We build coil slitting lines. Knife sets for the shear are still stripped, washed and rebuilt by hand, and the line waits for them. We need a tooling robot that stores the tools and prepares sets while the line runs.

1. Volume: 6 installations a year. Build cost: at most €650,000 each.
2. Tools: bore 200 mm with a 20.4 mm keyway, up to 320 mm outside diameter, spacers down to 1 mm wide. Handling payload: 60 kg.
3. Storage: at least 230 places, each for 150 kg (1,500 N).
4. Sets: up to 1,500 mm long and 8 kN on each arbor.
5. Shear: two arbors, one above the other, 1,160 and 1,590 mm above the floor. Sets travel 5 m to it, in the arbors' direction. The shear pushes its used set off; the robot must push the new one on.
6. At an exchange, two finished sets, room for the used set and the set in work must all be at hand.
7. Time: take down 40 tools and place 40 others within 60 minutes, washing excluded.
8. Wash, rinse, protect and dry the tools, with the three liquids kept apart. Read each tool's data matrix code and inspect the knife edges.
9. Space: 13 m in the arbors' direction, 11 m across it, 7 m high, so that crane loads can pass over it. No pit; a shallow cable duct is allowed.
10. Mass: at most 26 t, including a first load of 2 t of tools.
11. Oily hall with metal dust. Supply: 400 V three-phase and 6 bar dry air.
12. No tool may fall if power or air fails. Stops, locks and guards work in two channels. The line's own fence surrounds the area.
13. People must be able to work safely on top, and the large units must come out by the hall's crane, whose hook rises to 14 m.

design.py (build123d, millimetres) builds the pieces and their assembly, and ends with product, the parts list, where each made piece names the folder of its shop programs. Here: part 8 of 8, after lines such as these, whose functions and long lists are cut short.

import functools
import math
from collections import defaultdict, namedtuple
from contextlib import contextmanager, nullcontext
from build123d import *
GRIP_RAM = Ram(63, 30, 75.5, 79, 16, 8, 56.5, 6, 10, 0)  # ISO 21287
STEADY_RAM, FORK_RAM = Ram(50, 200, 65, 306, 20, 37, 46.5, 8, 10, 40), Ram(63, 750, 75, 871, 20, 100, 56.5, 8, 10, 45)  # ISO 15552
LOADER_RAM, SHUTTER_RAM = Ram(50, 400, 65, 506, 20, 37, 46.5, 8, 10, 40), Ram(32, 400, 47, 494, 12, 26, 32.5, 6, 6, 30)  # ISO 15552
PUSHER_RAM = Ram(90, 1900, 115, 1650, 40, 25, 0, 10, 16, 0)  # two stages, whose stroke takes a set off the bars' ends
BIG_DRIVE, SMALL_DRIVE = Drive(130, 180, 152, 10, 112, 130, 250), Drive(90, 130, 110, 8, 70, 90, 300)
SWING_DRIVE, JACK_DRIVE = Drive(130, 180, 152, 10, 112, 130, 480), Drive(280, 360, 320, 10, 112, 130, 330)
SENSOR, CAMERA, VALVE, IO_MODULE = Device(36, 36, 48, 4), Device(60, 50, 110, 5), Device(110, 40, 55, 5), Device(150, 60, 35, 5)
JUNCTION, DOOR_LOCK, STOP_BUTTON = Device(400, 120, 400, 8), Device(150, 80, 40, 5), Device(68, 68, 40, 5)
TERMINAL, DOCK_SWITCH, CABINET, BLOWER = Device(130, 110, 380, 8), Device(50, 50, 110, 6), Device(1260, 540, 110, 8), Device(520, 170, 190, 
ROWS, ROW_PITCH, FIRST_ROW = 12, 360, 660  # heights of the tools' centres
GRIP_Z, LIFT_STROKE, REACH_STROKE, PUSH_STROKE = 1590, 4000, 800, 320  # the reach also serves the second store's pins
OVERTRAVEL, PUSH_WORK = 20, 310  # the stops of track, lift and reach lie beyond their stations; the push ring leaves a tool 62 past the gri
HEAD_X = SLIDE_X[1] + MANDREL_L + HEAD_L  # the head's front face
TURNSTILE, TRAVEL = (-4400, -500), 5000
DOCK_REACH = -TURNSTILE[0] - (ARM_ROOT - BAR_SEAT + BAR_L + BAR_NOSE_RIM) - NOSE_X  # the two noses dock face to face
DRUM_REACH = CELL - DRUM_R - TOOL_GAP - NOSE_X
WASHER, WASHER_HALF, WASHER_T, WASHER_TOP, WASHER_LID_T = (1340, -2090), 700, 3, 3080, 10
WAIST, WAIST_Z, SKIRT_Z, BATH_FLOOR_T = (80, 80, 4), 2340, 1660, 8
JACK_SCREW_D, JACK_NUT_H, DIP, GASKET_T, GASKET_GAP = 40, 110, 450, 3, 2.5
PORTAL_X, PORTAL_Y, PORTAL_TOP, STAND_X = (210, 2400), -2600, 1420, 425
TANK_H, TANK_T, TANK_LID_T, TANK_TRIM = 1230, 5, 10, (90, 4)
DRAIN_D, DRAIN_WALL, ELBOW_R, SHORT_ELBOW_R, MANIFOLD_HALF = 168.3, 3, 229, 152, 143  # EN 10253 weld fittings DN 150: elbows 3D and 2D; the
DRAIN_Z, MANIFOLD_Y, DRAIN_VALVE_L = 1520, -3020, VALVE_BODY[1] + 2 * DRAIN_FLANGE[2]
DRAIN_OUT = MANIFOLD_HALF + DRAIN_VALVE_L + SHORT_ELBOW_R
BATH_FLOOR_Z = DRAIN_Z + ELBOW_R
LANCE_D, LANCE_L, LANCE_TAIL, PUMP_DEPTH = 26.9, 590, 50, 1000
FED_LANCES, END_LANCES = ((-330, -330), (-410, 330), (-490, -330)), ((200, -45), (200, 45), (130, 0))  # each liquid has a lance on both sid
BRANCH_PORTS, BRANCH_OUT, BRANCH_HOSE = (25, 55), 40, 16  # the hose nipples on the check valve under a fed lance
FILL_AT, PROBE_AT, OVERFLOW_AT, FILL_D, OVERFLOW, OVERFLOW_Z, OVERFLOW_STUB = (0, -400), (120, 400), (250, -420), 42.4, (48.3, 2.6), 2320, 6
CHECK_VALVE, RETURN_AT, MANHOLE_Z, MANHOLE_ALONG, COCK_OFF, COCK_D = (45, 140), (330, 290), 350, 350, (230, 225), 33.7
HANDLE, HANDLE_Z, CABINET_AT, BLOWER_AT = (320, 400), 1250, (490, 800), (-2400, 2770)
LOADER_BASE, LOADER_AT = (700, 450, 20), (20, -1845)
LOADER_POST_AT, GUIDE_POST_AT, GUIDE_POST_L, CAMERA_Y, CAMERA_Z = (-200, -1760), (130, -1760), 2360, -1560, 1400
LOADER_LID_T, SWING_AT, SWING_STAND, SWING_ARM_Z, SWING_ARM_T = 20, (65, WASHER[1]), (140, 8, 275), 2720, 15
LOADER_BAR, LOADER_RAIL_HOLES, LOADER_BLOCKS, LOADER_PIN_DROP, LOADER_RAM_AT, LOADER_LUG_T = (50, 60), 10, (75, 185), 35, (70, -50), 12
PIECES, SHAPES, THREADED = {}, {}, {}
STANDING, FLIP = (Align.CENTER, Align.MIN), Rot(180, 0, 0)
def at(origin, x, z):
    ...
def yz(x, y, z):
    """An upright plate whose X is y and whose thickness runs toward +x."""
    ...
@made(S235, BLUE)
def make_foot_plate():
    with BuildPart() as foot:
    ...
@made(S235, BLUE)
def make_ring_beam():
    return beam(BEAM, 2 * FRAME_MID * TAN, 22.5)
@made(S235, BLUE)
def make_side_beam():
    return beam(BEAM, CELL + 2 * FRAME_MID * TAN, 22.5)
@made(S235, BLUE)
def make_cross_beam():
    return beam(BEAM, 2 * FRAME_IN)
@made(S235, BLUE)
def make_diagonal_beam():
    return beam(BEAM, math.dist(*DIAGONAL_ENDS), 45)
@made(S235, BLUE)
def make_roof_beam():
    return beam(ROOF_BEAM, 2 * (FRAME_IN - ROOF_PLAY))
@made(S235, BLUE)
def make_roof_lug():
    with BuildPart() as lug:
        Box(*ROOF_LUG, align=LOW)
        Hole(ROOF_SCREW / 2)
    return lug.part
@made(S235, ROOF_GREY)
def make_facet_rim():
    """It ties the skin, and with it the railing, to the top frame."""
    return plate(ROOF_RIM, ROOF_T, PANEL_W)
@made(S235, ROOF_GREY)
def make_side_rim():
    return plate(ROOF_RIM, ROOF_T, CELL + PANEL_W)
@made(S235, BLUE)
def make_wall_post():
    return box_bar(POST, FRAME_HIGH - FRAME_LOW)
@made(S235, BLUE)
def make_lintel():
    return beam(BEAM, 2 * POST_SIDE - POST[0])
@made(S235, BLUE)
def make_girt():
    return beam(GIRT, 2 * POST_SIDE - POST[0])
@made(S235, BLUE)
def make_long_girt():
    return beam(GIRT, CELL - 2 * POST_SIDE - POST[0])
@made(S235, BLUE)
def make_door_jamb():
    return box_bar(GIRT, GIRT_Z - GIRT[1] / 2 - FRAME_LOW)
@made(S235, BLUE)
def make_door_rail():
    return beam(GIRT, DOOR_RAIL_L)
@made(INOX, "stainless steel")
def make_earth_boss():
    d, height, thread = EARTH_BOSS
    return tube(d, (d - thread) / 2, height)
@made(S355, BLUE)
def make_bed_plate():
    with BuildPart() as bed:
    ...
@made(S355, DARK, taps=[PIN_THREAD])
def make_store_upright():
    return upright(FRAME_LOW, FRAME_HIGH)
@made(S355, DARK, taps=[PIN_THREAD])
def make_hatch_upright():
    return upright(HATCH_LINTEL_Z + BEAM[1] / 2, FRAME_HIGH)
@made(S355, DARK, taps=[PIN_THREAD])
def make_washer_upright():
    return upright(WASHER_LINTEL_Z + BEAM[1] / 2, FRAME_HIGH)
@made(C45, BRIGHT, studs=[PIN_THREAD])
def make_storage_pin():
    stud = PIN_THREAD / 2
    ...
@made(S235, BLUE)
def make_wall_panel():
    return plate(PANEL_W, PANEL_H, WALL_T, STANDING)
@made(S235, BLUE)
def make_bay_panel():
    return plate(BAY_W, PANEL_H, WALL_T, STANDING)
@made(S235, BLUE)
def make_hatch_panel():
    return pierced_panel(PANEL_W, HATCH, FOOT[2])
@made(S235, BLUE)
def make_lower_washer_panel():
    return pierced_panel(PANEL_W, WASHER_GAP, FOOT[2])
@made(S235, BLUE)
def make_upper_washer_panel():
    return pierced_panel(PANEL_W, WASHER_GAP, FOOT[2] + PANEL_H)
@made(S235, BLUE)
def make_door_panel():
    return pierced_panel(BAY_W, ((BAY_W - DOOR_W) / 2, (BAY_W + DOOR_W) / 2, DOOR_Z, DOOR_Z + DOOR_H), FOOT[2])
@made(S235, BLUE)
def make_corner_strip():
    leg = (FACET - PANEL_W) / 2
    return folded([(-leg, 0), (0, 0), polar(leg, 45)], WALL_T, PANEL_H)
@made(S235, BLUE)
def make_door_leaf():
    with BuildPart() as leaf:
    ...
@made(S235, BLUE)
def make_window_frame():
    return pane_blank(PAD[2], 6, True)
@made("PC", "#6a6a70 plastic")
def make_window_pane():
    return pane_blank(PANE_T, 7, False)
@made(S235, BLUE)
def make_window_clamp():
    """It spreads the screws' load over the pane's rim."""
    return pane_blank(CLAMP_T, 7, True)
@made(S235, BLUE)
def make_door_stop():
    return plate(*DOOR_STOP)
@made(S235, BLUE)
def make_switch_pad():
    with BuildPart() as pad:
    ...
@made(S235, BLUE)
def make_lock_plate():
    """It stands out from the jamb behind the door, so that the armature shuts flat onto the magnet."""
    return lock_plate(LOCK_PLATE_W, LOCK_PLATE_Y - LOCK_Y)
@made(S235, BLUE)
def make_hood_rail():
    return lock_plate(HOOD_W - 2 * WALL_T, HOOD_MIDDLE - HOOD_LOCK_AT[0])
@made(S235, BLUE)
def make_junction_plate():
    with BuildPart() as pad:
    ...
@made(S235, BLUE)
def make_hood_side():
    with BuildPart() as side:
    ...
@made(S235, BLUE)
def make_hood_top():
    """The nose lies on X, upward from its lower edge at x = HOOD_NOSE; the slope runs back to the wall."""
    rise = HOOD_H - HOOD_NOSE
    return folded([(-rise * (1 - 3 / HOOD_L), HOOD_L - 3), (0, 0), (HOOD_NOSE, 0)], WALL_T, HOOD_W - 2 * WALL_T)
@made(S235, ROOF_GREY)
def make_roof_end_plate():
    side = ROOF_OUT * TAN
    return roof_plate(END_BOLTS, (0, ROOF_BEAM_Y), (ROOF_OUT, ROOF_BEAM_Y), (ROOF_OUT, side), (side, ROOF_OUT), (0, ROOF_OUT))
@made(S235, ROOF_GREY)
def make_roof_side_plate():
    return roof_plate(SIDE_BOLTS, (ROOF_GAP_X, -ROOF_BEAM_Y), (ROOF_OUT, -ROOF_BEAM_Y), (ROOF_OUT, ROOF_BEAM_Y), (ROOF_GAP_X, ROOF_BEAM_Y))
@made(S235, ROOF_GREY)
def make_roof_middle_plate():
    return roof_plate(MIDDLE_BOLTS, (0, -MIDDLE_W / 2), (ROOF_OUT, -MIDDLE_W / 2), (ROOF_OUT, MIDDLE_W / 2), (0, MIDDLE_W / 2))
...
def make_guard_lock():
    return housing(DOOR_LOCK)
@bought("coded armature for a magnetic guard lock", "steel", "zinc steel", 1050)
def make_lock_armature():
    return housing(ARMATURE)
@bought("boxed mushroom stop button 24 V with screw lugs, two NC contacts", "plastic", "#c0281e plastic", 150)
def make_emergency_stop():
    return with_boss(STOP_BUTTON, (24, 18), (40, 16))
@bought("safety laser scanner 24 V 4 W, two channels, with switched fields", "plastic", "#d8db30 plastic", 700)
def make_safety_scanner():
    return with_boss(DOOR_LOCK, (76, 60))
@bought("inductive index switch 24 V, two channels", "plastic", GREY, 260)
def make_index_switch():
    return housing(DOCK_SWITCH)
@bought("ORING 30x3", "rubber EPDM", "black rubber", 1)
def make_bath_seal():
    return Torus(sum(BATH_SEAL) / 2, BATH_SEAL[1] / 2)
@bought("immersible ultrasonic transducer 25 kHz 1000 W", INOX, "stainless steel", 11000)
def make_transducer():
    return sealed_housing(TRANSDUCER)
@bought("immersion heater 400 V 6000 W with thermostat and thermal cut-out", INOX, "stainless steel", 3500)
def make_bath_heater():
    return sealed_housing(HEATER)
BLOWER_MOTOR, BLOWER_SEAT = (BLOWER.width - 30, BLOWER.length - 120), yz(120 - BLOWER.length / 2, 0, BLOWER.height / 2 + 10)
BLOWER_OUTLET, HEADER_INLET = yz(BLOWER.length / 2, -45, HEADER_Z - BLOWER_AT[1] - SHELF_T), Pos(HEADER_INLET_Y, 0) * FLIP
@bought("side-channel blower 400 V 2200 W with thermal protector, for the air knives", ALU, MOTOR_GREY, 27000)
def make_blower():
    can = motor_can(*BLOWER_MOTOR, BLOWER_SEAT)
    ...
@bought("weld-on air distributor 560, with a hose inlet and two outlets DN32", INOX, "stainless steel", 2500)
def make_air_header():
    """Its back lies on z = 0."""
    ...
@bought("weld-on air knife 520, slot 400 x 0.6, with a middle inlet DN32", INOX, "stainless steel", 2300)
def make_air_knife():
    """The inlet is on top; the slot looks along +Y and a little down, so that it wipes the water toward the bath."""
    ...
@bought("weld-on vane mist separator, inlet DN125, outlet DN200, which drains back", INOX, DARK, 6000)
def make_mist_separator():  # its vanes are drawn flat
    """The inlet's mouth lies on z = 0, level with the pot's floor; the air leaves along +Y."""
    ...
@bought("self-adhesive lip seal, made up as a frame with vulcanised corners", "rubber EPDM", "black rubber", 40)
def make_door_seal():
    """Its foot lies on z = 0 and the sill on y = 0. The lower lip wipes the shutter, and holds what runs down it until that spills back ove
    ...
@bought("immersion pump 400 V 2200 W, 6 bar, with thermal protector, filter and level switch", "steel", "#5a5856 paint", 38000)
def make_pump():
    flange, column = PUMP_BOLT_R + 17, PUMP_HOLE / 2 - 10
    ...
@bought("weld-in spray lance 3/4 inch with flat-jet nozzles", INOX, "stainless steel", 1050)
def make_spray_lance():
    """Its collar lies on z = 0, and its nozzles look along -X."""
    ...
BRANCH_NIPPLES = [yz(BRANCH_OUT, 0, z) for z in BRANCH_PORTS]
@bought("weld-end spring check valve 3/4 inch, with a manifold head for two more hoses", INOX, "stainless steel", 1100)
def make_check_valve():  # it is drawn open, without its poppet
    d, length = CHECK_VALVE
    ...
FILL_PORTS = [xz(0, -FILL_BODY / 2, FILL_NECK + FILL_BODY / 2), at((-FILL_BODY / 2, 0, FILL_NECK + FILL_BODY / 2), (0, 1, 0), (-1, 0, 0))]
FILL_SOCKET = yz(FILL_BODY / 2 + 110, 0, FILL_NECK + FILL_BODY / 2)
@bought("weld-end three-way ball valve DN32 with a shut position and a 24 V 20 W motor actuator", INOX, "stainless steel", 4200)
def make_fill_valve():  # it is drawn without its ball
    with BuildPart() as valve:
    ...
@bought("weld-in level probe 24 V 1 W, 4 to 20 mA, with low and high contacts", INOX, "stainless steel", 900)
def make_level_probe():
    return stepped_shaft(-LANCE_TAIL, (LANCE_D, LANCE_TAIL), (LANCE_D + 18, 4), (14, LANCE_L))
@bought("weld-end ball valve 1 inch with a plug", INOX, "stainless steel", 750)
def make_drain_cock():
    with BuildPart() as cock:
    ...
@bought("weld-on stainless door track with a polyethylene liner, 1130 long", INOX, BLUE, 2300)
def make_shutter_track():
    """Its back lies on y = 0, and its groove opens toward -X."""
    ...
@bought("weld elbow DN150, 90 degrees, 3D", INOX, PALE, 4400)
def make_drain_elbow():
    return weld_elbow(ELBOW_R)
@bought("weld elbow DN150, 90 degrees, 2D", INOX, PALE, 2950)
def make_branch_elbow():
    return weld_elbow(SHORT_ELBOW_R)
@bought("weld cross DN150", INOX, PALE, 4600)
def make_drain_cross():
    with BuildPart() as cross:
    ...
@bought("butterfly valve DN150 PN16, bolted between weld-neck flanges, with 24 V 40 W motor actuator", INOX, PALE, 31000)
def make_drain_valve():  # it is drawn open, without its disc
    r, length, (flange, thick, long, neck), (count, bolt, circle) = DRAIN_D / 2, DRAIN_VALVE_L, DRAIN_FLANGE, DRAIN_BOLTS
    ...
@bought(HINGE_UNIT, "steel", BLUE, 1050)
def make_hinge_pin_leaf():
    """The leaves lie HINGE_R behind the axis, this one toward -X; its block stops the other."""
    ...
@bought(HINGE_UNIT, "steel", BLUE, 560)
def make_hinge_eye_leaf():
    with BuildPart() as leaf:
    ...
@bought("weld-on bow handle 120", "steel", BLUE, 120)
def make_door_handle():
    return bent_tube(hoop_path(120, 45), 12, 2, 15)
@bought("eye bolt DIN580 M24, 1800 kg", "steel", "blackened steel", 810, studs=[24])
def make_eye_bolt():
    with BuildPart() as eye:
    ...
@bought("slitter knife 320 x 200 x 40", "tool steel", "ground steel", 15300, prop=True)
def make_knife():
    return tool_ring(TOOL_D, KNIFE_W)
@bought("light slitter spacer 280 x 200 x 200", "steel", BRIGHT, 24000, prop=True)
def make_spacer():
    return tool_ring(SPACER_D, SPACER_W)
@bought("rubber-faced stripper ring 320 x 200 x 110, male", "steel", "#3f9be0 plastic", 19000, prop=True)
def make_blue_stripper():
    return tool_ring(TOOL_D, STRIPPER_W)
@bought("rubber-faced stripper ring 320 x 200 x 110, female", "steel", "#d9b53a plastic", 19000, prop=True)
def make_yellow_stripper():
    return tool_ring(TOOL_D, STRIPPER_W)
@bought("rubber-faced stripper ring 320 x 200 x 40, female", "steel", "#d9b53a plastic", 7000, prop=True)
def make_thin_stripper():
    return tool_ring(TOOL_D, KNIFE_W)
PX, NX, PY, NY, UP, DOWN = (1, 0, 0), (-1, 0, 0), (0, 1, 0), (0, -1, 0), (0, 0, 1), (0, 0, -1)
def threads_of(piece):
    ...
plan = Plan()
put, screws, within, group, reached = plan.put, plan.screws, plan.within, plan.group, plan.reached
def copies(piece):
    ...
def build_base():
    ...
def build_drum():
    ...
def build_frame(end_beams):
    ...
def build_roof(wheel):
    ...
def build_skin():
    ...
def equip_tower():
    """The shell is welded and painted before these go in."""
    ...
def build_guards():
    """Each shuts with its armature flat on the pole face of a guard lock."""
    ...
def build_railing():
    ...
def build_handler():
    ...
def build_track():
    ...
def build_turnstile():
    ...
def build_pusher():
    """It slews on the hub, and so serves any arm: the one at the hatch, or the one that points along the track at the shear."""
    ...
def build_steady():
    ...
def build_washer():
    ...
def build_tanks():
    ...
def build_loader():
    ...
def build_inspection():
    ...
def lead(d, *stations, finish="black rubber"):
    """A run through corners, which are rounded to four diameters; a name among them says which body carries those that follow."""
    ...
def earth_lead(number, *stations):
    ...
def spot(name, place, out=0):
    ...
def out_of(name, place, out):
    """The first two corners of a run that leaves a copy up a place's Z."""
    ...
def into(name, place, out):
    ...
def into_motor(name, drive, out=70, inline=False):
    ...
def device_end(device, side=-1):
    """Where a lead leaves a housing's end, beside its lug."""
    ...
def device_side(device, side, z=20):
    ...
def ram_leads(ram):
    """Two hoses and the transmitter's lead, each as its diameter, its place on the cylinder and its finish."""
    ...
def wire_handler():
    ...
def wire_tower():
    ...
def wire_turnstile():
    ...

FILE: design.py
def wire_washer():
    box, under, lids = "Washer box-1", SKIRT_Z - 110, TANK_H + TANK_LID_T + 50
    right, left = RIGHT_GLANDS, LEFT_GLANDS

    def rising(glands, k, z):
        """Out of a gland and up beside the box, the lower ones outside the upper."""
        start = out_of(box, glands[k], 60 + 25 * k)
        return *start, (*start[2][:2], z)

    earth_lead(3, *out_of(box, right[0], 35))
    start = out_of(box, left[-1], 60)
    earth_lead(2, *start, (*start[2][:2], LOADER_BASE[2] + 24), (LOADER_AT[0] + 230, -2300, LOADER_BASE[2] + 24))
    rear = WASHER[1] + WASHER_HALF + 15
    end = into_motor("Jack case-1", JACK_DRIVE, 60)
    lead(12, *rising(right, 1, under - 120), (end[1][0], rear, under), (end[1][0], rear, end[1][2]), *end)
    for k, name, d, place in ((2, "Transducer-1", 10, FLIP), (3, "Transducer-2", 10, FLIP), (4, "Bath heater-1", 10, FLIP), (12, "Level probe-1", 5, Pos(0, 0, -LANCE_TAIL) * FLIP)):
        z = PORTAL_TOP - 15 * (k % 8)
        lead(d, *rising(right, k, z), *into(name, place, spot(name, place)[2] - z))
    for k, (name, way) in enumerate((("Pump-1", [(780, -3250)]), ("Pump-2", [(1900, -2720), (1900, -3250)]), ("Pump-3", [(1100, -2900), (1100, -3250), (1560, -3250), (1560, -3600)])), 5):
        run = rising(right, k, lids - 12 * (k - 5))
        x, z = run[3][0], run[3][2]
        lead(12, *run, (x, -2720, z), *[(u, v, z) for u, v in [(780, -2800)] * (k == 5) + way], *into(name, yz(140, 0, 210), 90))
    for k, name in enumerate(("Drain valve-3", "Drain valve-2", "Drain valve-1"), 8):
        run = rising(right, k, lids + 20)
        end = into(name, at((0, DRAIN_D / 2 + 205, DRAIN_VALVE_L / 2), PX, PY), 40)
        x, y, z = run[3]
        lead(6, *run, (x, -2850, z), (x, -2850, end[1][2] + 12 * (k - 8)), *end)
    end = into("Fill valve-1", FILL_SOCKET, 40)
    lead(6, *rising(right, 11, lids + 40), (*end[1][:2], lids + 40), *end)
    end = into("Emergency stop-5", device_end(STOP_BUTTON), 50)
    start = out_of(box, right[13], end[1][0] - spot(box, right[13])[0])
    lead(6, *start, (*end[1][:2], start[2][2]), *end)
    start = out_of(box, left[0], 40)
    lead(6, *start, *into("Emergency stop-4", device_side(STOP_BUTTON, -1), spot("Emergency stop-4", device_side(STOP_BUTTON, -1))[0] - start[2][0]))
    end = into("Blower-1", BLOWER_SEAT * socket_of(*BLOWER_MOTOR), 70)
    lead(12, *rising(left, 1, end[1][2]), *end)
    end = into_motor("Swing gear motor-1", SWING_DRIVE, 90)
    lead(12, *rising(left, 2, end[1][2]), (SWING_AT[0] + 250, SWING_AT[1], end[1][2]), *end)
    end = into_motor("Small gear motor-2", SMALL_DRIVE)
    lead(10, *rising(left, 3, end[1][2]), *end)
    end = into("Camera-1", device_side(CAMERA, 1, 60), 50)
    lead(6, *rising(left, 4, end[1][2]), (GUIDE_POST_AT[0] + 70, -2300, end[1][2]), (GUIDE_POST_AT[0] + 70, *end[1][1:]), *end)
    end = into_motor("Small gear motor-1", SMALL_DRIVE, 60)
    lead(10, *rising(left, 5, 1450), (end[1][0], end[1][1] - 100, 1450), "inspection slide", (end[1][0], end[1][1] - 100, end[1][2]), *end)
    for k, (d, port, finish) in enumerate(ram_leads(LOADER_RAM)):
        end, x, y = into("Loader cylinder-1", port, 70), SWING_AT[0] + LOADER_RAM_AT[0], SWING_AT[1] + 20 * (k - 1)
        lead(d, *rising(left, 6 + k, 2000), (x, y, 2000), "swing", (x, y, end[1][2]), *end, finish=finish)
    for k, (d, port, finish) in enumerate(ram_leads(SHUTTER_RAM)):
        end, z = into("Shutter cylinder-1", port, (70, 40, 51)[k]), PORTAL_TOP + 60 + 12 * k
        run = rising(left, 9 + k, z)
        lead(d, *run, (end[1][0], run[3][1], z), (*end[1][:2], z), *end, finish=finish)
    outlet, check = at((-130, 0, 42), PY, NX), Pos(0, 0, CHECK_VALVE[1])
    lead(25, *out_of("Pump-1", outlet, 110), (1010, -2800, 1400), (1130, -2640, 1460), (1130, -2500, 1460), *into("Check valve-1", check, 130))
    lead(25, *out_of("Pump-2", outlet, 110), (1850, -2790, 1335), (1490, -2830, 1335), (1490, -2680, 1460), (1490, -1900, 1460), *into("Check valve-2", check, 130))
    tail, count = Pos(0, 0, -LANCE_TAIL) * FLIP, len(FED_LANCES)
    for k, ((_, side), (x, _), aside) in enumerate(zip(FED_LANCES, END_LANCES, (-200, 200, -150)), 1):
        start, end = out_of(f"Check valve-{k}", BRANCH_NIPPLES[1], 70), into(f"Spray lance-{count + k}", tail, 110)
        lead(BRANCH_HOSE, *start, (start[2][0], WASHER[1] + side / 4, end[1][2]), *end)
        start = out_of(f"Check valve-{k}", BRANCH_NIPPLES[0], abs(side - aside) - BRANCH_OUT)
        end = into(f"Spray lance-{2 * count + k}", tail, 130)
        lead(BRANCH_HOSE, *start, (WASHER[0] + x - 20, *start[2][1:]), *end)
    end = into("Fill valve-1", FILL_PORTS[1], 115)
    lead(25, *out_of("Pump-3", outlet, 110), (1100, -3300, 1300), (1180, -2900, 1330), (1180, -2700, 1480), (*end[1][:2], 1480), *end)
    lead(25, *out_of("Fill valve-1", FILL_PORTS[0], 120), (1150, -2280, 1660), (1020, -2280, 1480), *into("Check valve-3", check, 130))
    start, mouth = out_of("Overflow stub-1", Pos(0, 0, OVERFLOW_STUB), 170), spot("Front tank lid-1", Pos(*RETURN_AT))
    lead(48, *start, (mouth[0], MANIFOLD_Y + 180, 1385), (*mouth[:2], 1375), (*mouth[:2], TANK_H - 30), finish="#d2d2d2 plastic")  # the overflow falls all the way to the front tank
    mouth = spot("Air header-1", HEADER_INLET)
    lead(40, *out_of("Blower-1", BLOWER_OUTLET, mouth[1] - BLOWER_AT[0] - BLOWER.length / 2), mouth)


AIR = "#202830 plastic"
HANDLER = Rot(0, 0, 180)  # it faces the hatch


def build_all():
    build_frame(build_base())
    build_skin()
    build_railing()
    build_steady()
    equip_tower()
    with within(HANDLER):
        build_handler()
    build_roof(build_drum())
    build_guards()
    build_loader()
    build_inspection()
    build_washer()
    build_tanks()
    with within(Pos(*TURNSTILE)):
        build_track()
        build_turnstile()
        build_pusher()
    for wire in (wire_handler, wire_tower, wire_turnstile, wire_washer):
        wire()


if __name__ == "__main__":
    build_all()
    assembly = Compound(children=[
        *copies("Foot plate"),  # Foot plate
        *copies("Side beam"),  # Side beam
        *copies("Ring beam"),  # Ring beam
        *copies("Cross beam"),  # Cross beam
        *copies("Diagonal beam"),  # Diagonal beam
        *copies("Bed plate"),  # Bed plate
        *copies("Wall post"),  # Wall post
        *copies("Girt"),  # Girt
        *copies("Long girt"),  # Long girt
        *copies("Door jamb"),  # Door jamb
        *copies("Lock plate"),  # Lock plate
        *copies("Lintel"),  # Lintel
        *copies("Store upright"),  # Store upright
        *copies("Washer upright"),  # Washer upright
        *copies("Hatch upright"),  # Hatch upright
        *copies("Roof lug"),  # Roof lug
        *copies("Facet rim"),  # Facet rim
        *copies("Side rim"),  # Side rim
        *copies("Hatch panel"),  # Hatch panel
        *copies("Wall panel"),  # Wall panel
        *copies("Lower washer panel"),  # Lower washer panel
        *copies("Bay panel"),  # Bay panel
        *copies("Door panel"),  # Door panel
        *copies("Corner strip"),  # Corner strip
        *copies("Upper washer panel"),  # Upper washer panel
        *copies("Door stop"),  # Door stop
        *copies("Switch pad"),  # Switch pad
        *copies("Junction plate"),  # Junction plate
        *copies("Earth boss"),  # Earth boss
        *copies("Earth lug"),  # Earth lug
        *copies("Cap screw M8x12"),  # Cap screw M8x12
        *copies("Railing socket"),  # Railing socket
        *copies("Railing post"),  # Railing post
        *copies("Short knee rail"),  # Short knee rail
        *copies("Short hoop"),  # Short hoop
        *copies("Long knee rail"),  # Long knee rail
        *copies("Long hoop"),  # Long hoop
        *copies("Gate knee rail"),  # Gate knee rail
        *copies("Gate hoop"),  # Gate hoop
        *copies("Steady foot"),  # Steady foot
        *copies("Steady frame"),  # Steady frame
        *copies("Steady gusset"),  # Steady gusset
        *copies("Steady guide"),  # Steady guide
        *copies("Steady bush"),  # Steady bush
        *copies("Cap screw M8x25"),  # Cap screw M8x25
        *copies("Steady cylinder"),  # Steady cylinder
        *copies("Steady piston"),  # Steady piston
        *copies("Cap screw M8x35"),  # Cap screw M8x35
        *copies("Steady rod"),  # Steady rod
        *copies("Steady plate"),  # Steady plate
        *copies("Steady jaw"),  # Steady jaw
        *copies("Cap screw M12x45"),  # Cap screw M12x45
        *copies("Cap screw M10x35"),  # Cap screw M10x35
        *copies("Safety scanner"),  # Safety scanner
        *copies("Cap screw M5x10"),  # Cap screw M5x10
        *copies("Emergency stop"),  # Emergency stop
        *copies("Guard lock"),  # Guard lock
        *copies("Connector box"),  # Connector box
        *copies("Supply inlet"),  # Supply inlet
        *copies("Servo socket"),  # Servo socket
        *copies("Signal socket"),  # Signal socket
        *copies("Storage pin"),  # Storage pin
        *copies("Knife"),  # Knife
        *copies("Geared outer race"),  # Geared outer race
        *copies("Geared inner race"),  # Geared inner race
        *copies("Cap screw M16x55"),  # Cap screw M16x55
        *copies("Turntable"),  # Turntable
        *copies("Mast column"),  # Mast column
        *copies("Low buffer post"),  # Low buffer post
        *copies("Rail strip"),  # Rail strip
        *copies("Rack seat strip"),  # Rack seat strip
        *copies("Cable comb"),  # Cable comb
        *copies("Mast head"),  # Mast head
        *copies("Journal"),  # Journal
        *copies("Lift rail"),  # Lift rail
        *copies("Cap screw M8x30"),  # Cap screw M8x30
        *copies("Lift rack"),  # Lift rack
        *copies("Comb grommet"),  # Comb grommet
        *copies("Striker plate"),  # Striker plate
        *copies("Lift shock absorber"),  # Lift shock absorber
        *copies("Lift block"),  # Lift block
        *copies("Rail clamp"),  # Rail clamp
        *copies("Carriage deck"),  # Carriage deck
        *copies("Drive cheek"),  # Drive cheek
        *copies("Plain cheek"),  # Plain cheek
        *copies("Reach rail"),  # Reach rail
        *copies("Cap screw M6x25"),  # Cap screw M6x25
        *copies("Stop block"),  # Stop block
        *copies("Reach shock absorber"),  # Reach shock absorber
        *copies("Block shim"),  # Block shim
        *copies("Loop arm"),  # Loop arm
        *copies("Cap screw M8x20"),  # Cap screw M8x20
        *copies("Limit switch"),  # Limit switch
        *copies("Switch lock nut"),  # Switch lock nut
        *copies("Lift gear motor"),  # Lift gear motor
        *copies("Lift output"),  # Lift output
        *copies("Rack pinion"),  # Rack pinion
        *copies("Set screw M8x12"),  # Set screw M8x12
        *copies("Cap screw M10x30"),  # Cap screw M10x30
        *copies("Guide block"),  # Guide block
        *copies("Slide base"),  # Slide base
        *copies("Slide web"),  # Slide web
        *copies("Dowel"),  # Dowel
        *copies("Nut plate"),  # Nut plate
        *copies("Cap screw M8x40"),  # Cap screw M8x40
        *copies("Valve block"),  # Valve block
        *copies("Input module"),  # Input module
        *copies("Bulkhead"),  # Bulkhead
        *copies("Push lantern"),  # Push lantern
        *copies("Cap screw M5x20"),  # Cap screw M5x20
        *copies("Crosshead"),  # Crosshead
        *copies("Push screw"),  # Push screw
        *copies("Push nut"),  # Push nut
        *copies("Push lock nut"),  # Push lock nut
        *copies("Push key"),  # Push key
        *copies("Coupling"),  # Coupling
        *copies("Push motor"),  # Push motor
        *copies("Push motor shaft"),  # Push motor shaft
        *copies("Cap screw M6x22"),  # Cap screw M6x22
        *copies("Set screw M5x8"),  # Set screw M5x8
        *copies("Back plate"),  # Back plate
        *copies("Mandrel"),  # Mandrel
        *copies("Push bush"),  # Push bush
        *copies("Distance sensor"),  # Distance sensor
        *copies("Cap screw M4x16"),  # Cap screw M4x16
        *copies("Code reader"),  # Code reader
        *copies("Finger head"),  # Finger head
        *copies("Grip cylinder"),  # Grip cylinder
        *copies("Grip piston"),  # Grip piston
        *copies("Cap screw M6x90"),  # Cap screw M6x90
        *copies("Wedge"),  # Wedge
        *copies("Finger"),  # Finger
        *copies("Finger spring"),  # Finger spring
        *copies("Set screw M12x12"),  # Set screw M12x12
        *copies("Countersunk screw M6x70"),  # Countersunk screw M6x70
        *copies("Gripper nose"),  # Gripper nose
        *copies("Countersunk screw M6x35"),  # Countersunk screw M6x35
        *copies("Cap screw M6x30"),  # Cap screw M6x30
        *copies("End collar"),  # End collar
        *copies("Push rod"),  # Push rod
        *copies("Push ring"),  # Push ring
        *copies("Countersunk screw M8x25"),  # Countersunk screw M8x25
        *copies("Carriage tie"),  # Carriage tie
        *copies("Reach screw"),  # Reach screw
        *copies("Reach nut"),  # Reach nut
        *copies("Screw support"),  # Screw support
        *copies("Cap screw M8x75"),  # Cap screw M8x75
        *copies("Reach lock nut"),  # Reach lock nut
        *copies("Belt shim"),  # Belt shim
        *copies("Motor plate"),  # Motor plate
        *copies("Reach motor"),  # Reach motor
        *copies("Reach motor shaft"),  # Reach motor shaft
        *copies("Reach key"),  # Reach key
        *copies("Screw pulley"),  # Screw pulley
        *copies("Pulley"),  # Pulley
        *copies("Belt"),  # Belt
        *copies("Fast gear motor"),  # Fast gear motor
        *copies("Fast output"),  # Fast output
        *copies("Ring pinion"),  # Ring pinion
        *copies("Plain outer race"),  # Plain outer race
        *copies("Plain inner race"),  # Plain inner race
        *copies("Drum foot"),  # Drum foot
        *copies("Drum tube"),  # Drum tube
        *copies("Drum spoke"),  # Drum spoke
        *copies("Drum brace"),  # Drum brace
        *copies("Drum upright"),  # Drum upright
        *copies("Drum top"),  # Drum top
        *copies("Drum neck"),  # Drum neck
        *copies("Drum cap"),  # Drum cap
        *copies("Drum wheel"),  # Drum wheel
        *copies("Blue stripper"),  # Blue stripper
        *copies("Yellow stripper"),  # Yellow stripper
        *copies("Spacer"),  # Spacer
        *copies("Roof beam"),  # Roof beam
        *copies("Roof end plate"),  # Roof end plate
        *copies("Roof side plate"),  # Roof side plate
        *copies("Roof middle plate"),  # Roof middle plate
        *copies("Pedestal wall"),  # Pedestal wall
        *copies("Mast pedestal lid"),  # Mast pedestal lid
        *copies("Store pedestal lid"),  # Store pedestal lid
        *copies("Eye pad"),  # Eye pad
        *copies("Eye bolt"),  # Eye bolt
        *copies("Cap screw M12x25"),  # Cap screw M12x25
        *copies("Bearing housing"),  # Bearing housing
        *copies("Top bearing outer"),  # Top bearing outer
        *copies("Top bearing inner"),  # Top bearing inner
        *copies("Housing washer"),  # Housing washer
        *copies("Hexagon bolt M16x50"),  # Hexagon bolt M16x50
        *copies("Bearing cover"),  # Bearing cover
        *copies("Drive adapter"),  # Drive adapter
        *copies("Roof grommet"),  # Roof grommet
        *copies("Slow gear motor"),  # Slow gear motor
        *copies("Slow output"),  # Slow output
        *copies("Cap screw M10x25"),  # Cap screw M10x25
        *copies("Door leaf"),  # Door leaf
        *copies("Window frame"),  # Window frame
        *copies("Door rail"),  # Door rail
        *copies("Door handle"),  # Door handle
        *copies("Window pane"),  # Window pane
        *copies("Window clamp"),  # Window clamp
        *copies("Cap screw M6x16"),  # Cap screw M6x16
        *copies("Lock armature"),  # Lock armature
        *copies("Hinge pin leaf"),  # Hinge pin leaf
        *copies("Hinge eye leaf"),  # Hinge eye leaf
        *copies("Hood side"),  # Hood side
        *copies("Hood top"),  # Hood top
        *copies("Hood rail"),  # Hood rail
        *copies("Loader base"),  # Loader base
        *copies("Loader post"),  # Loader post
        *copies("Camera post"),  # Camera post
        *copies("Camera arm"),  # Camera arm
        *copies("Camera"),  # Camera
        *copies("Loader cap"),  # Loader cap
        *copies("Loader cross beam"),  # Loader cross beam
        *copies("Loader beam"),  # Loader beam
        *copies("Loader tie"),  # Loader tie
        *copies("Loader lid"),  # Loader lid
        *copies("Swing stand"),  # Swing stand
        *copies("Swing seat"),  # Swing seat
        *copies("Blower plate"),  # Blower plate
        *copies("Blower"),  # Blower
        *copies("Swing gear motor"),  # Swing gear motor
        *copies("Swing output"),  # Swing output
        *copies("Swing bearing"),  # Swing bearing
        *copies("Swing bearing inner"),  # Swing bearing inner
        *copies("Cap screw M16x40"),  # Cap screw M16x40
        *copies("Swing plate"),  # Swing plate
        *copies("Swing shaft"),  # Swing shaft
        *copies("Swing weight"),  # Swing weight
        *copies("Loader ram lug"),  # Loader ram lug
        *copies("Loader cylinder"),  # Loader cylinder
        *copies("Loader piston"),  # Loader piston
        *copies("Loader bar"),  # Loader bar
        *copies("Loader rod lug"),  # Loader rod lug
        *copies("Loader rail"),  # Loader rail
        *copies("Countersunk screw M10x30"),  # Countersunk screw M10x30
        *copies("Swing key"),  # Swing key
        *copies("Shaft cap"),  # Shaft cap
        *copies("Short rail"),  # Short rail
        *copies("Exit stop"),  # Exit stop
        *copies("Exit plate"),  # Exit plate
        *copies("Exit shield"),  # Exit shield
        *copies("Exit nut plate"),  # Exit nut plate
        *copies("Small gear motor"),  # Small gear motor
        *copies("Small output"),  # Small output
        *copies("Inspection roller"),  # Inspection roller
        *copies("Roller sleeve"),  # Roller sleeve
        *copies("Set screw M10x12"),  # Set screw M10x12
        *copies("Exit screw"),  # Exit screw
        *copies("Exit nut"),  # Exit nut
        *copies("Exit drive bracket"),  # Exit drive bracket
        *copies("Portal foot"),  # Portal foot
        *copies("Portal post"),  # Portal post
        *copies("Portal beam"),  # Portal beam
        *copies("Grab rail beam"),  # Grab rail beam
        *copies("Grab rail"),  # Grab rail
        *copies("Cabinet plate"),  # Cabinet plate
        *copies("Washer box"),  # Washer box
        *copies("Washer leg"),  # Washer leg
        *copies("Washer bracket"),  # Washer bracket
        *copies("Waist beam"),  # Waist beam
        *copies("Waist post"),  # Waist post
        *copies("Bath shell"),  # Bath shell
        *copies("Bath floor"),  # Bath floor
        *copies("Spray lance"),  # Spray lance
        *copies("Check valve"),  # Check valve
        *copies("Level probe"),  # Level probe
        *copies("Overflow pipe"),  # Overflow pipe
        *copies("Overflow stub"),  # Overflow stub
        *copies("Fill valve"),  # Fill valve
        *copies("Bath pad"),  # Bath pad
        *copies("Bath seal"),  # Bath seal
        *copies("Transducer"),  # Transducer
        *copies("Cap screw M6x12 A2"),  # Cap screw M6x12 A2
        *copies("Bath heater"),  # Bath heater
        *copies("Port shell"),  # Port shell
        *copies("Loading shell"),  # Loading shell
        *copies("Air header"),  # Air header
        *copies("Air knife"),  # Air knife
        *copies("Air pipe"),  # Air pipe
        *copies("Mist separator"),  # Mist separator
        *copies("Washer rim"),  # Washer rim
        *copies("Shutter ram lug"),  # Shutter ram lug
        *copies("Shutter track"),  # Shutter track
        *copies("Door seal"),  # Door seal
        *copies("Shutter cylinder"),  # Shutter cylinder
        *copies("Shutter piston"),  # Shutter piston
        *copies("Cap screw M6x20 A2"),  # Cap screw M6x20 A2
        *copies("Shutter"),  # Shutter
        *copies("Shutter rod lug"),  # Shutter rod lug
        *copies("Cap screw M6x16 A2"),  # Cap screw M6x16 A2
        *copies("Port ring"),  # Port ring
        *copies("Port gasket"),  # Port gasket
        *copies("Port pane"),  # Port pane
        *copies("Port clamp"),  # Port clamp
        *copies("Washer lid half"),  # Washer lid half
        *copies("Guide lid half"),  # Guide lid half
        *copies("Lid arm"),  # Lid arm
        *copies("Lid arm cap"),  # Lid arm cap
        *copies("Dip rod"),  # Dip rod
        *copies("Cap screw M16x40 A2"),  # Cap screw M16x40 A2
        *copies("Jack case"),  # Jack case
        *copies("Jack screw"),  # Jack screw
        *copies("Cap screw M10x25 A2"),  # Cap screw M10x25 A2
        *copies("Jack cover"),  # Jack cover
        *copies("Jack tube"),  # Jack tube
        *copies("Jack tube cap"),  # Jack tube cap
        *copies("Hanger plate"),  # Hanger plate
        *copies("Hanger shelf"),  # Hanger shelf
        *copies("Tine"),  # Tine
        *copies("Dip bush"),  # Dip bush
        *copies("Cap screw M8x25 A2"),  # Cap screw M8x25 A2
        *copies("Dip tie"),  # Dip tie
        *copies("Side tank floor"),  # Side tank floor
        *copies("Side tank wall"),  # Side tank wall
        *copies("Side manhole wall"),  # Side manhole wall
        *copies("Tank corner"),  # Tank corner
        *copies("Side tank short band"),  # Side tank short band
        *copies("Side tank long band"),  # Side tank long band
        *copies("Side tank lid"),  # Side tank lid
        *copies("Drain cock"),  # Drain cock
        *copies("Manhole cover"),  # Manhole cover
        *copies("Front tank floor"),  # Front tank floor
        *copies("Front tank wall"),  # Front tank wall
        *copies("Front manhole wall"),  # Front manhole wall
        *copies("Front tank short band"),  # Front tank short band
        *copies("Front tank long band"),  # Front tank long band
        *copies("Front tank lid"),  # Front tank lid
        *copies("Pump"),  # Pump
        *copies("Drain elbow"),  # Drain elbow
        *copies("Drain pipe"),  # Drain pipe
        *copies("Pipe saddle"),  # Pipe saddle
        *copies("Drain cross"),  # Drain cross
        *copies("Drain valve"),  # Drain valve
        *copies("Down pipe"),  # Down pipe
        *copies("Branch elbow"),  # Branch elbow
        *copies("Track bed"),  # Track bed
        *copies("Track pan"),  # Track pan
        *copies("Duct pan"),  # Duct pan
        *copies("Track tie"),  # Track tie
        *copies("Rack chair"),  # Rack chair
        *copies("Track rack strip"),  # Track rack strip
        *copies("Track cover"),  # Track cover
        *copies("Track connector"),  # Track connector
        *copies("Air coupling"),  # Air coupling
        *copies("Track rail"),  # Track rail
        *copies("Cap screw M12x35"),  # Cap screw M12x35
        *copies("Track rack"),  # Track rack
        *copies("Track block"),  # Track block
        *copies("Track end"),  # Track end
        *copies("Track stop"),  # Track stop
        *copies("End buffer"),  # End buffer
        *copies("Trolley plate"),  # Trolley plate
        *copies("Trolley tail"),  # Trolley tail
        *copies("Index switch"),  # Index switch
        *copies("Turnstile disc"),  # Turnstile disc
        *copies("Notched barrel shell"),  # Notched barrel shell
        *copies("Barrel shell"),  # Barrel shell
        *copies("Barrel rib"),  # Barrel rib
        *copies("Hub deck"),  # Hub deck
        *copies("Arm block"),  # Arm block
        *copies("Hub wall"),  # Hub wall
        *copies("Hub rib"),  # Hub rib
        *copies("Hub stay"),  # Hub stay
        *copies("Hub lid"),  # Hub lid
        *copies("Tool bar"),  # Tool bar
        *copies("Bar collar"),  # Bar collar
        *copies("Bar key"),  # Bar key
        *copies("Countersunk screw M6x16"),  # Countersunk screw M6x16
        *copies("Bar nose"),  # Bar nose
        *copies("Countersunk screw M6x25"),  # Countersunk screw M6x25
        *copies("Cap screw M12x90"),  # Cap screw M12x90
        *copies("Thin stripper"),  # Thin stripper
        *copies("Hub plug"),  # Hub plug
        *copies("Slew drive case"),  # Slew drive case
        *copies("Slew drive ring"),  # Slew drive ring
        *copies("Cap screw M16x80"),  # Cap screw M16x80
        *copies("Tray floor"),  # Tray floor
        *copies("Front guide plate"),  # Front guide plate
        *copies("Rear guide plate"),  # Rear guide plate
        *copies("Tray wall"),  # Tray wall
        *copies("Tray rim"),  # Tray rim
        *copies("Terminal box"),  # Terminal box
        *copies("Pusher bush"),  # Pusher bush
        *copies("Pusher case"),  # Pusher case
        *copies("Pusher stage"),  # Pusher stage
        *copies("Pusher ram"),  # Pusher ram
        *copies("Trunnion block"),  # Trunnion block
        *copies("Cap screw M10x65"),  # Cap screw M10x65
        *copies("Pusher rod"),  # Pusher rod
        *copies("Rod coupler"),  # Rod coupler
        *copies("Saddle back"),  # Saddle back
        *copies("Saddle side"),  # Saddle side
        *copies("Saddle front"),  # Saddle front
        *copies("Saddle top"),  # Saddle top
        *copies("Fork cylinder"),  # Fork cylinder
        *copies("Fork piston"),  # Fork piston
        *copies("Prong"),  # Prong
        *copies("Fork web"),  # Fork web
        *copies("Fork lug"),  # Fork lug
    ])
    product = {
        "name": "Tooling robot for a slitting line",
        "yearly": 6,

        # Every screw and pin is set with a medium thread locker, which is not listed
        "pieces": {name: {**PIECES[name], **threads_of(name)} for name in plan.places},
        "bodies": dict(plan.bodies),
        "joins": plan.joins,
        "joints": plan.joints,
        "stops": plan.stops,
        "couples": plan.couples,
        "followers": plan.followers,
        "springs": plan.springs,
        "drives": plan.drives,
        "tools": [{"on": "Mandrel-1", "at": [-HEAD_X, 0, GRIP_Z], "payload_kg": 60}],
        # Rails, from a cabinet of its own with isolator, fuses, amplifiers, controller, safety controller and UPS:
        #   400 V three-phase and earth, 63 A, and air, 6 bar, by a keyed inlet on the connector box and on the washer box (32 A); air by a coupling at the track connector
        #   24 V, 20 A: brakes, valves, sensors, guard locks; with the fieldbus and both safety channels, by the signal socket on each of the three boxes
        # Each of the 13 servos has its own amplifier, its own socket (connector box 5, track connector 4, washer box 4) and one hybrid cable for power, earth, brake, thermal protector and encoder:
        #   lift 7 kW, 43 A peak: 4 x 4 mm2, d 16;  slew, reach, store, travel, turn, pusher 1.5 kW, 14 A peak: 4 x 2.5 mm2, d 14
        #   push, swing, dip 0.75 kW, 9 A peak: 4 x 1.5 mm2, d 12;  pusher slew, inspection lift, roller 0.4 kW, 4 A peak: 4 x 1 mm2, d 10
        # Fieldbus and 24 V, d 8 and 10: input module (distance sensor, code reader, grip's transmitter, valve block for the grip, two limit switches); terminal box (fork's transmitter and 5/3 valve, which stop it at either bar)
        # Connector box: valves for the steady and the lift's two rail clamps (d 8), input for the steady's transmitter (d 5). Track connector: index switch (d 6)
        # Washer box: breakers and contactors for three pumps and the blower (d 12) and the heater (d 10); generator for two transducers (d 10); drain and fill valves, camera (d 6);
        #   valves and transmitters of loader and shutter; level probe (d 5). Heater and transducers run only with the bath covered, pumps and blower only with the shutter up;
        #   the front tank alone floods the bath, and the side tanks spray with the drain open; the hanger moves up and down through the sprays, and last rises slowly between the air knives
        # Earth leads, 16 mm2, d 7: tower, loader, washer, track; tanks and moving links are earthed through their motors' cables
        # Five stop buttons, two scanners and the locks of door and hood, d 6, two channels each: the safety controller brakes the axes, cuts torque and air, and drops the brakes' outputs;
        #   the UPS keeps the locks on until all has stopped. Turnstile, loader and inspection work behind the line's fence, whose gates are in the same circuit.
        # Overtravel limit switches of lift and reach, d 5, two channels each, on the input module's safety inputs and by the safe fieldbus in the same circuit: either stops the handler
        #   as a stop button does; after a reset it may only be jogged away from the flag
        # Loops and coils run in cable chains, and fixed runs are tied every 300; chains and ties are not drawn
        "cables": plan.cables,
        "order": plan.steps,
        "show": [
            {"move": {"reach": DOCK_REACH, "swing": -90}, "seconds": 0.7},
            {"move": {"push": PUSH_WORK, "loader": LOADER_RAM.stroke}, "seconds": 0.4},
            {"move": {"reach": 0, "push": 0, "loader": 0}, "seconds": 0.6},
            {"move": {"slew": -90, "lift": 6 * ROW_PITCH + FIRST_ROW - GRIP_Z, "store": 60, "travel": 2500, "swing": 0, "dip": DIP, "inspection lift": 600}, "seconds": 1.3},
            {"move": {"reach": DRUM_REACH, "turn": -90, "pusher slew": 180, "travel": TRAVEL, "shutter": SHUTTER_RAM.stroke, "roller": 720}, "seconds": 1.4},
            {"move": {"grip": GRIP_RAM.stroke, "steady": STEADY_RAM.stroke}, "seconds": 0.2},
            {"move": {"reach": 0, "fork": FORK_RAM.stroke, "steady": 0}, "seconds": 0.6},
            {"move": {"slew": 0, "lift": 0, "pusher": PUSHER_RAM.stroke, "inspection lift": 0, "dip": 0}, "seconds": 0.9},
        ],
        "stands": False,
        "mounted": plan.mounted,
        "spec": {
            "grams": 22_000_000,
            "volts": 400,
            "hot": {"Bath heater-1": 60},  # its sheath; the bath is kept at 40
            "flows": [{"of": "water", "bar": 0.1, "in": [*WASHER, BATH_FLOOR_Z], "out": [WASHER[0], MANIFOLD_Y - DRAIN_OUT, TANK_H], "bore": 150}],
            "loads": [{"on": "Storage pin-1", "newtons": 1500, "way": DOWN}, {"on": "Tool bar-1", "newtons": 8000, "way": DOWN}],
        },
    }
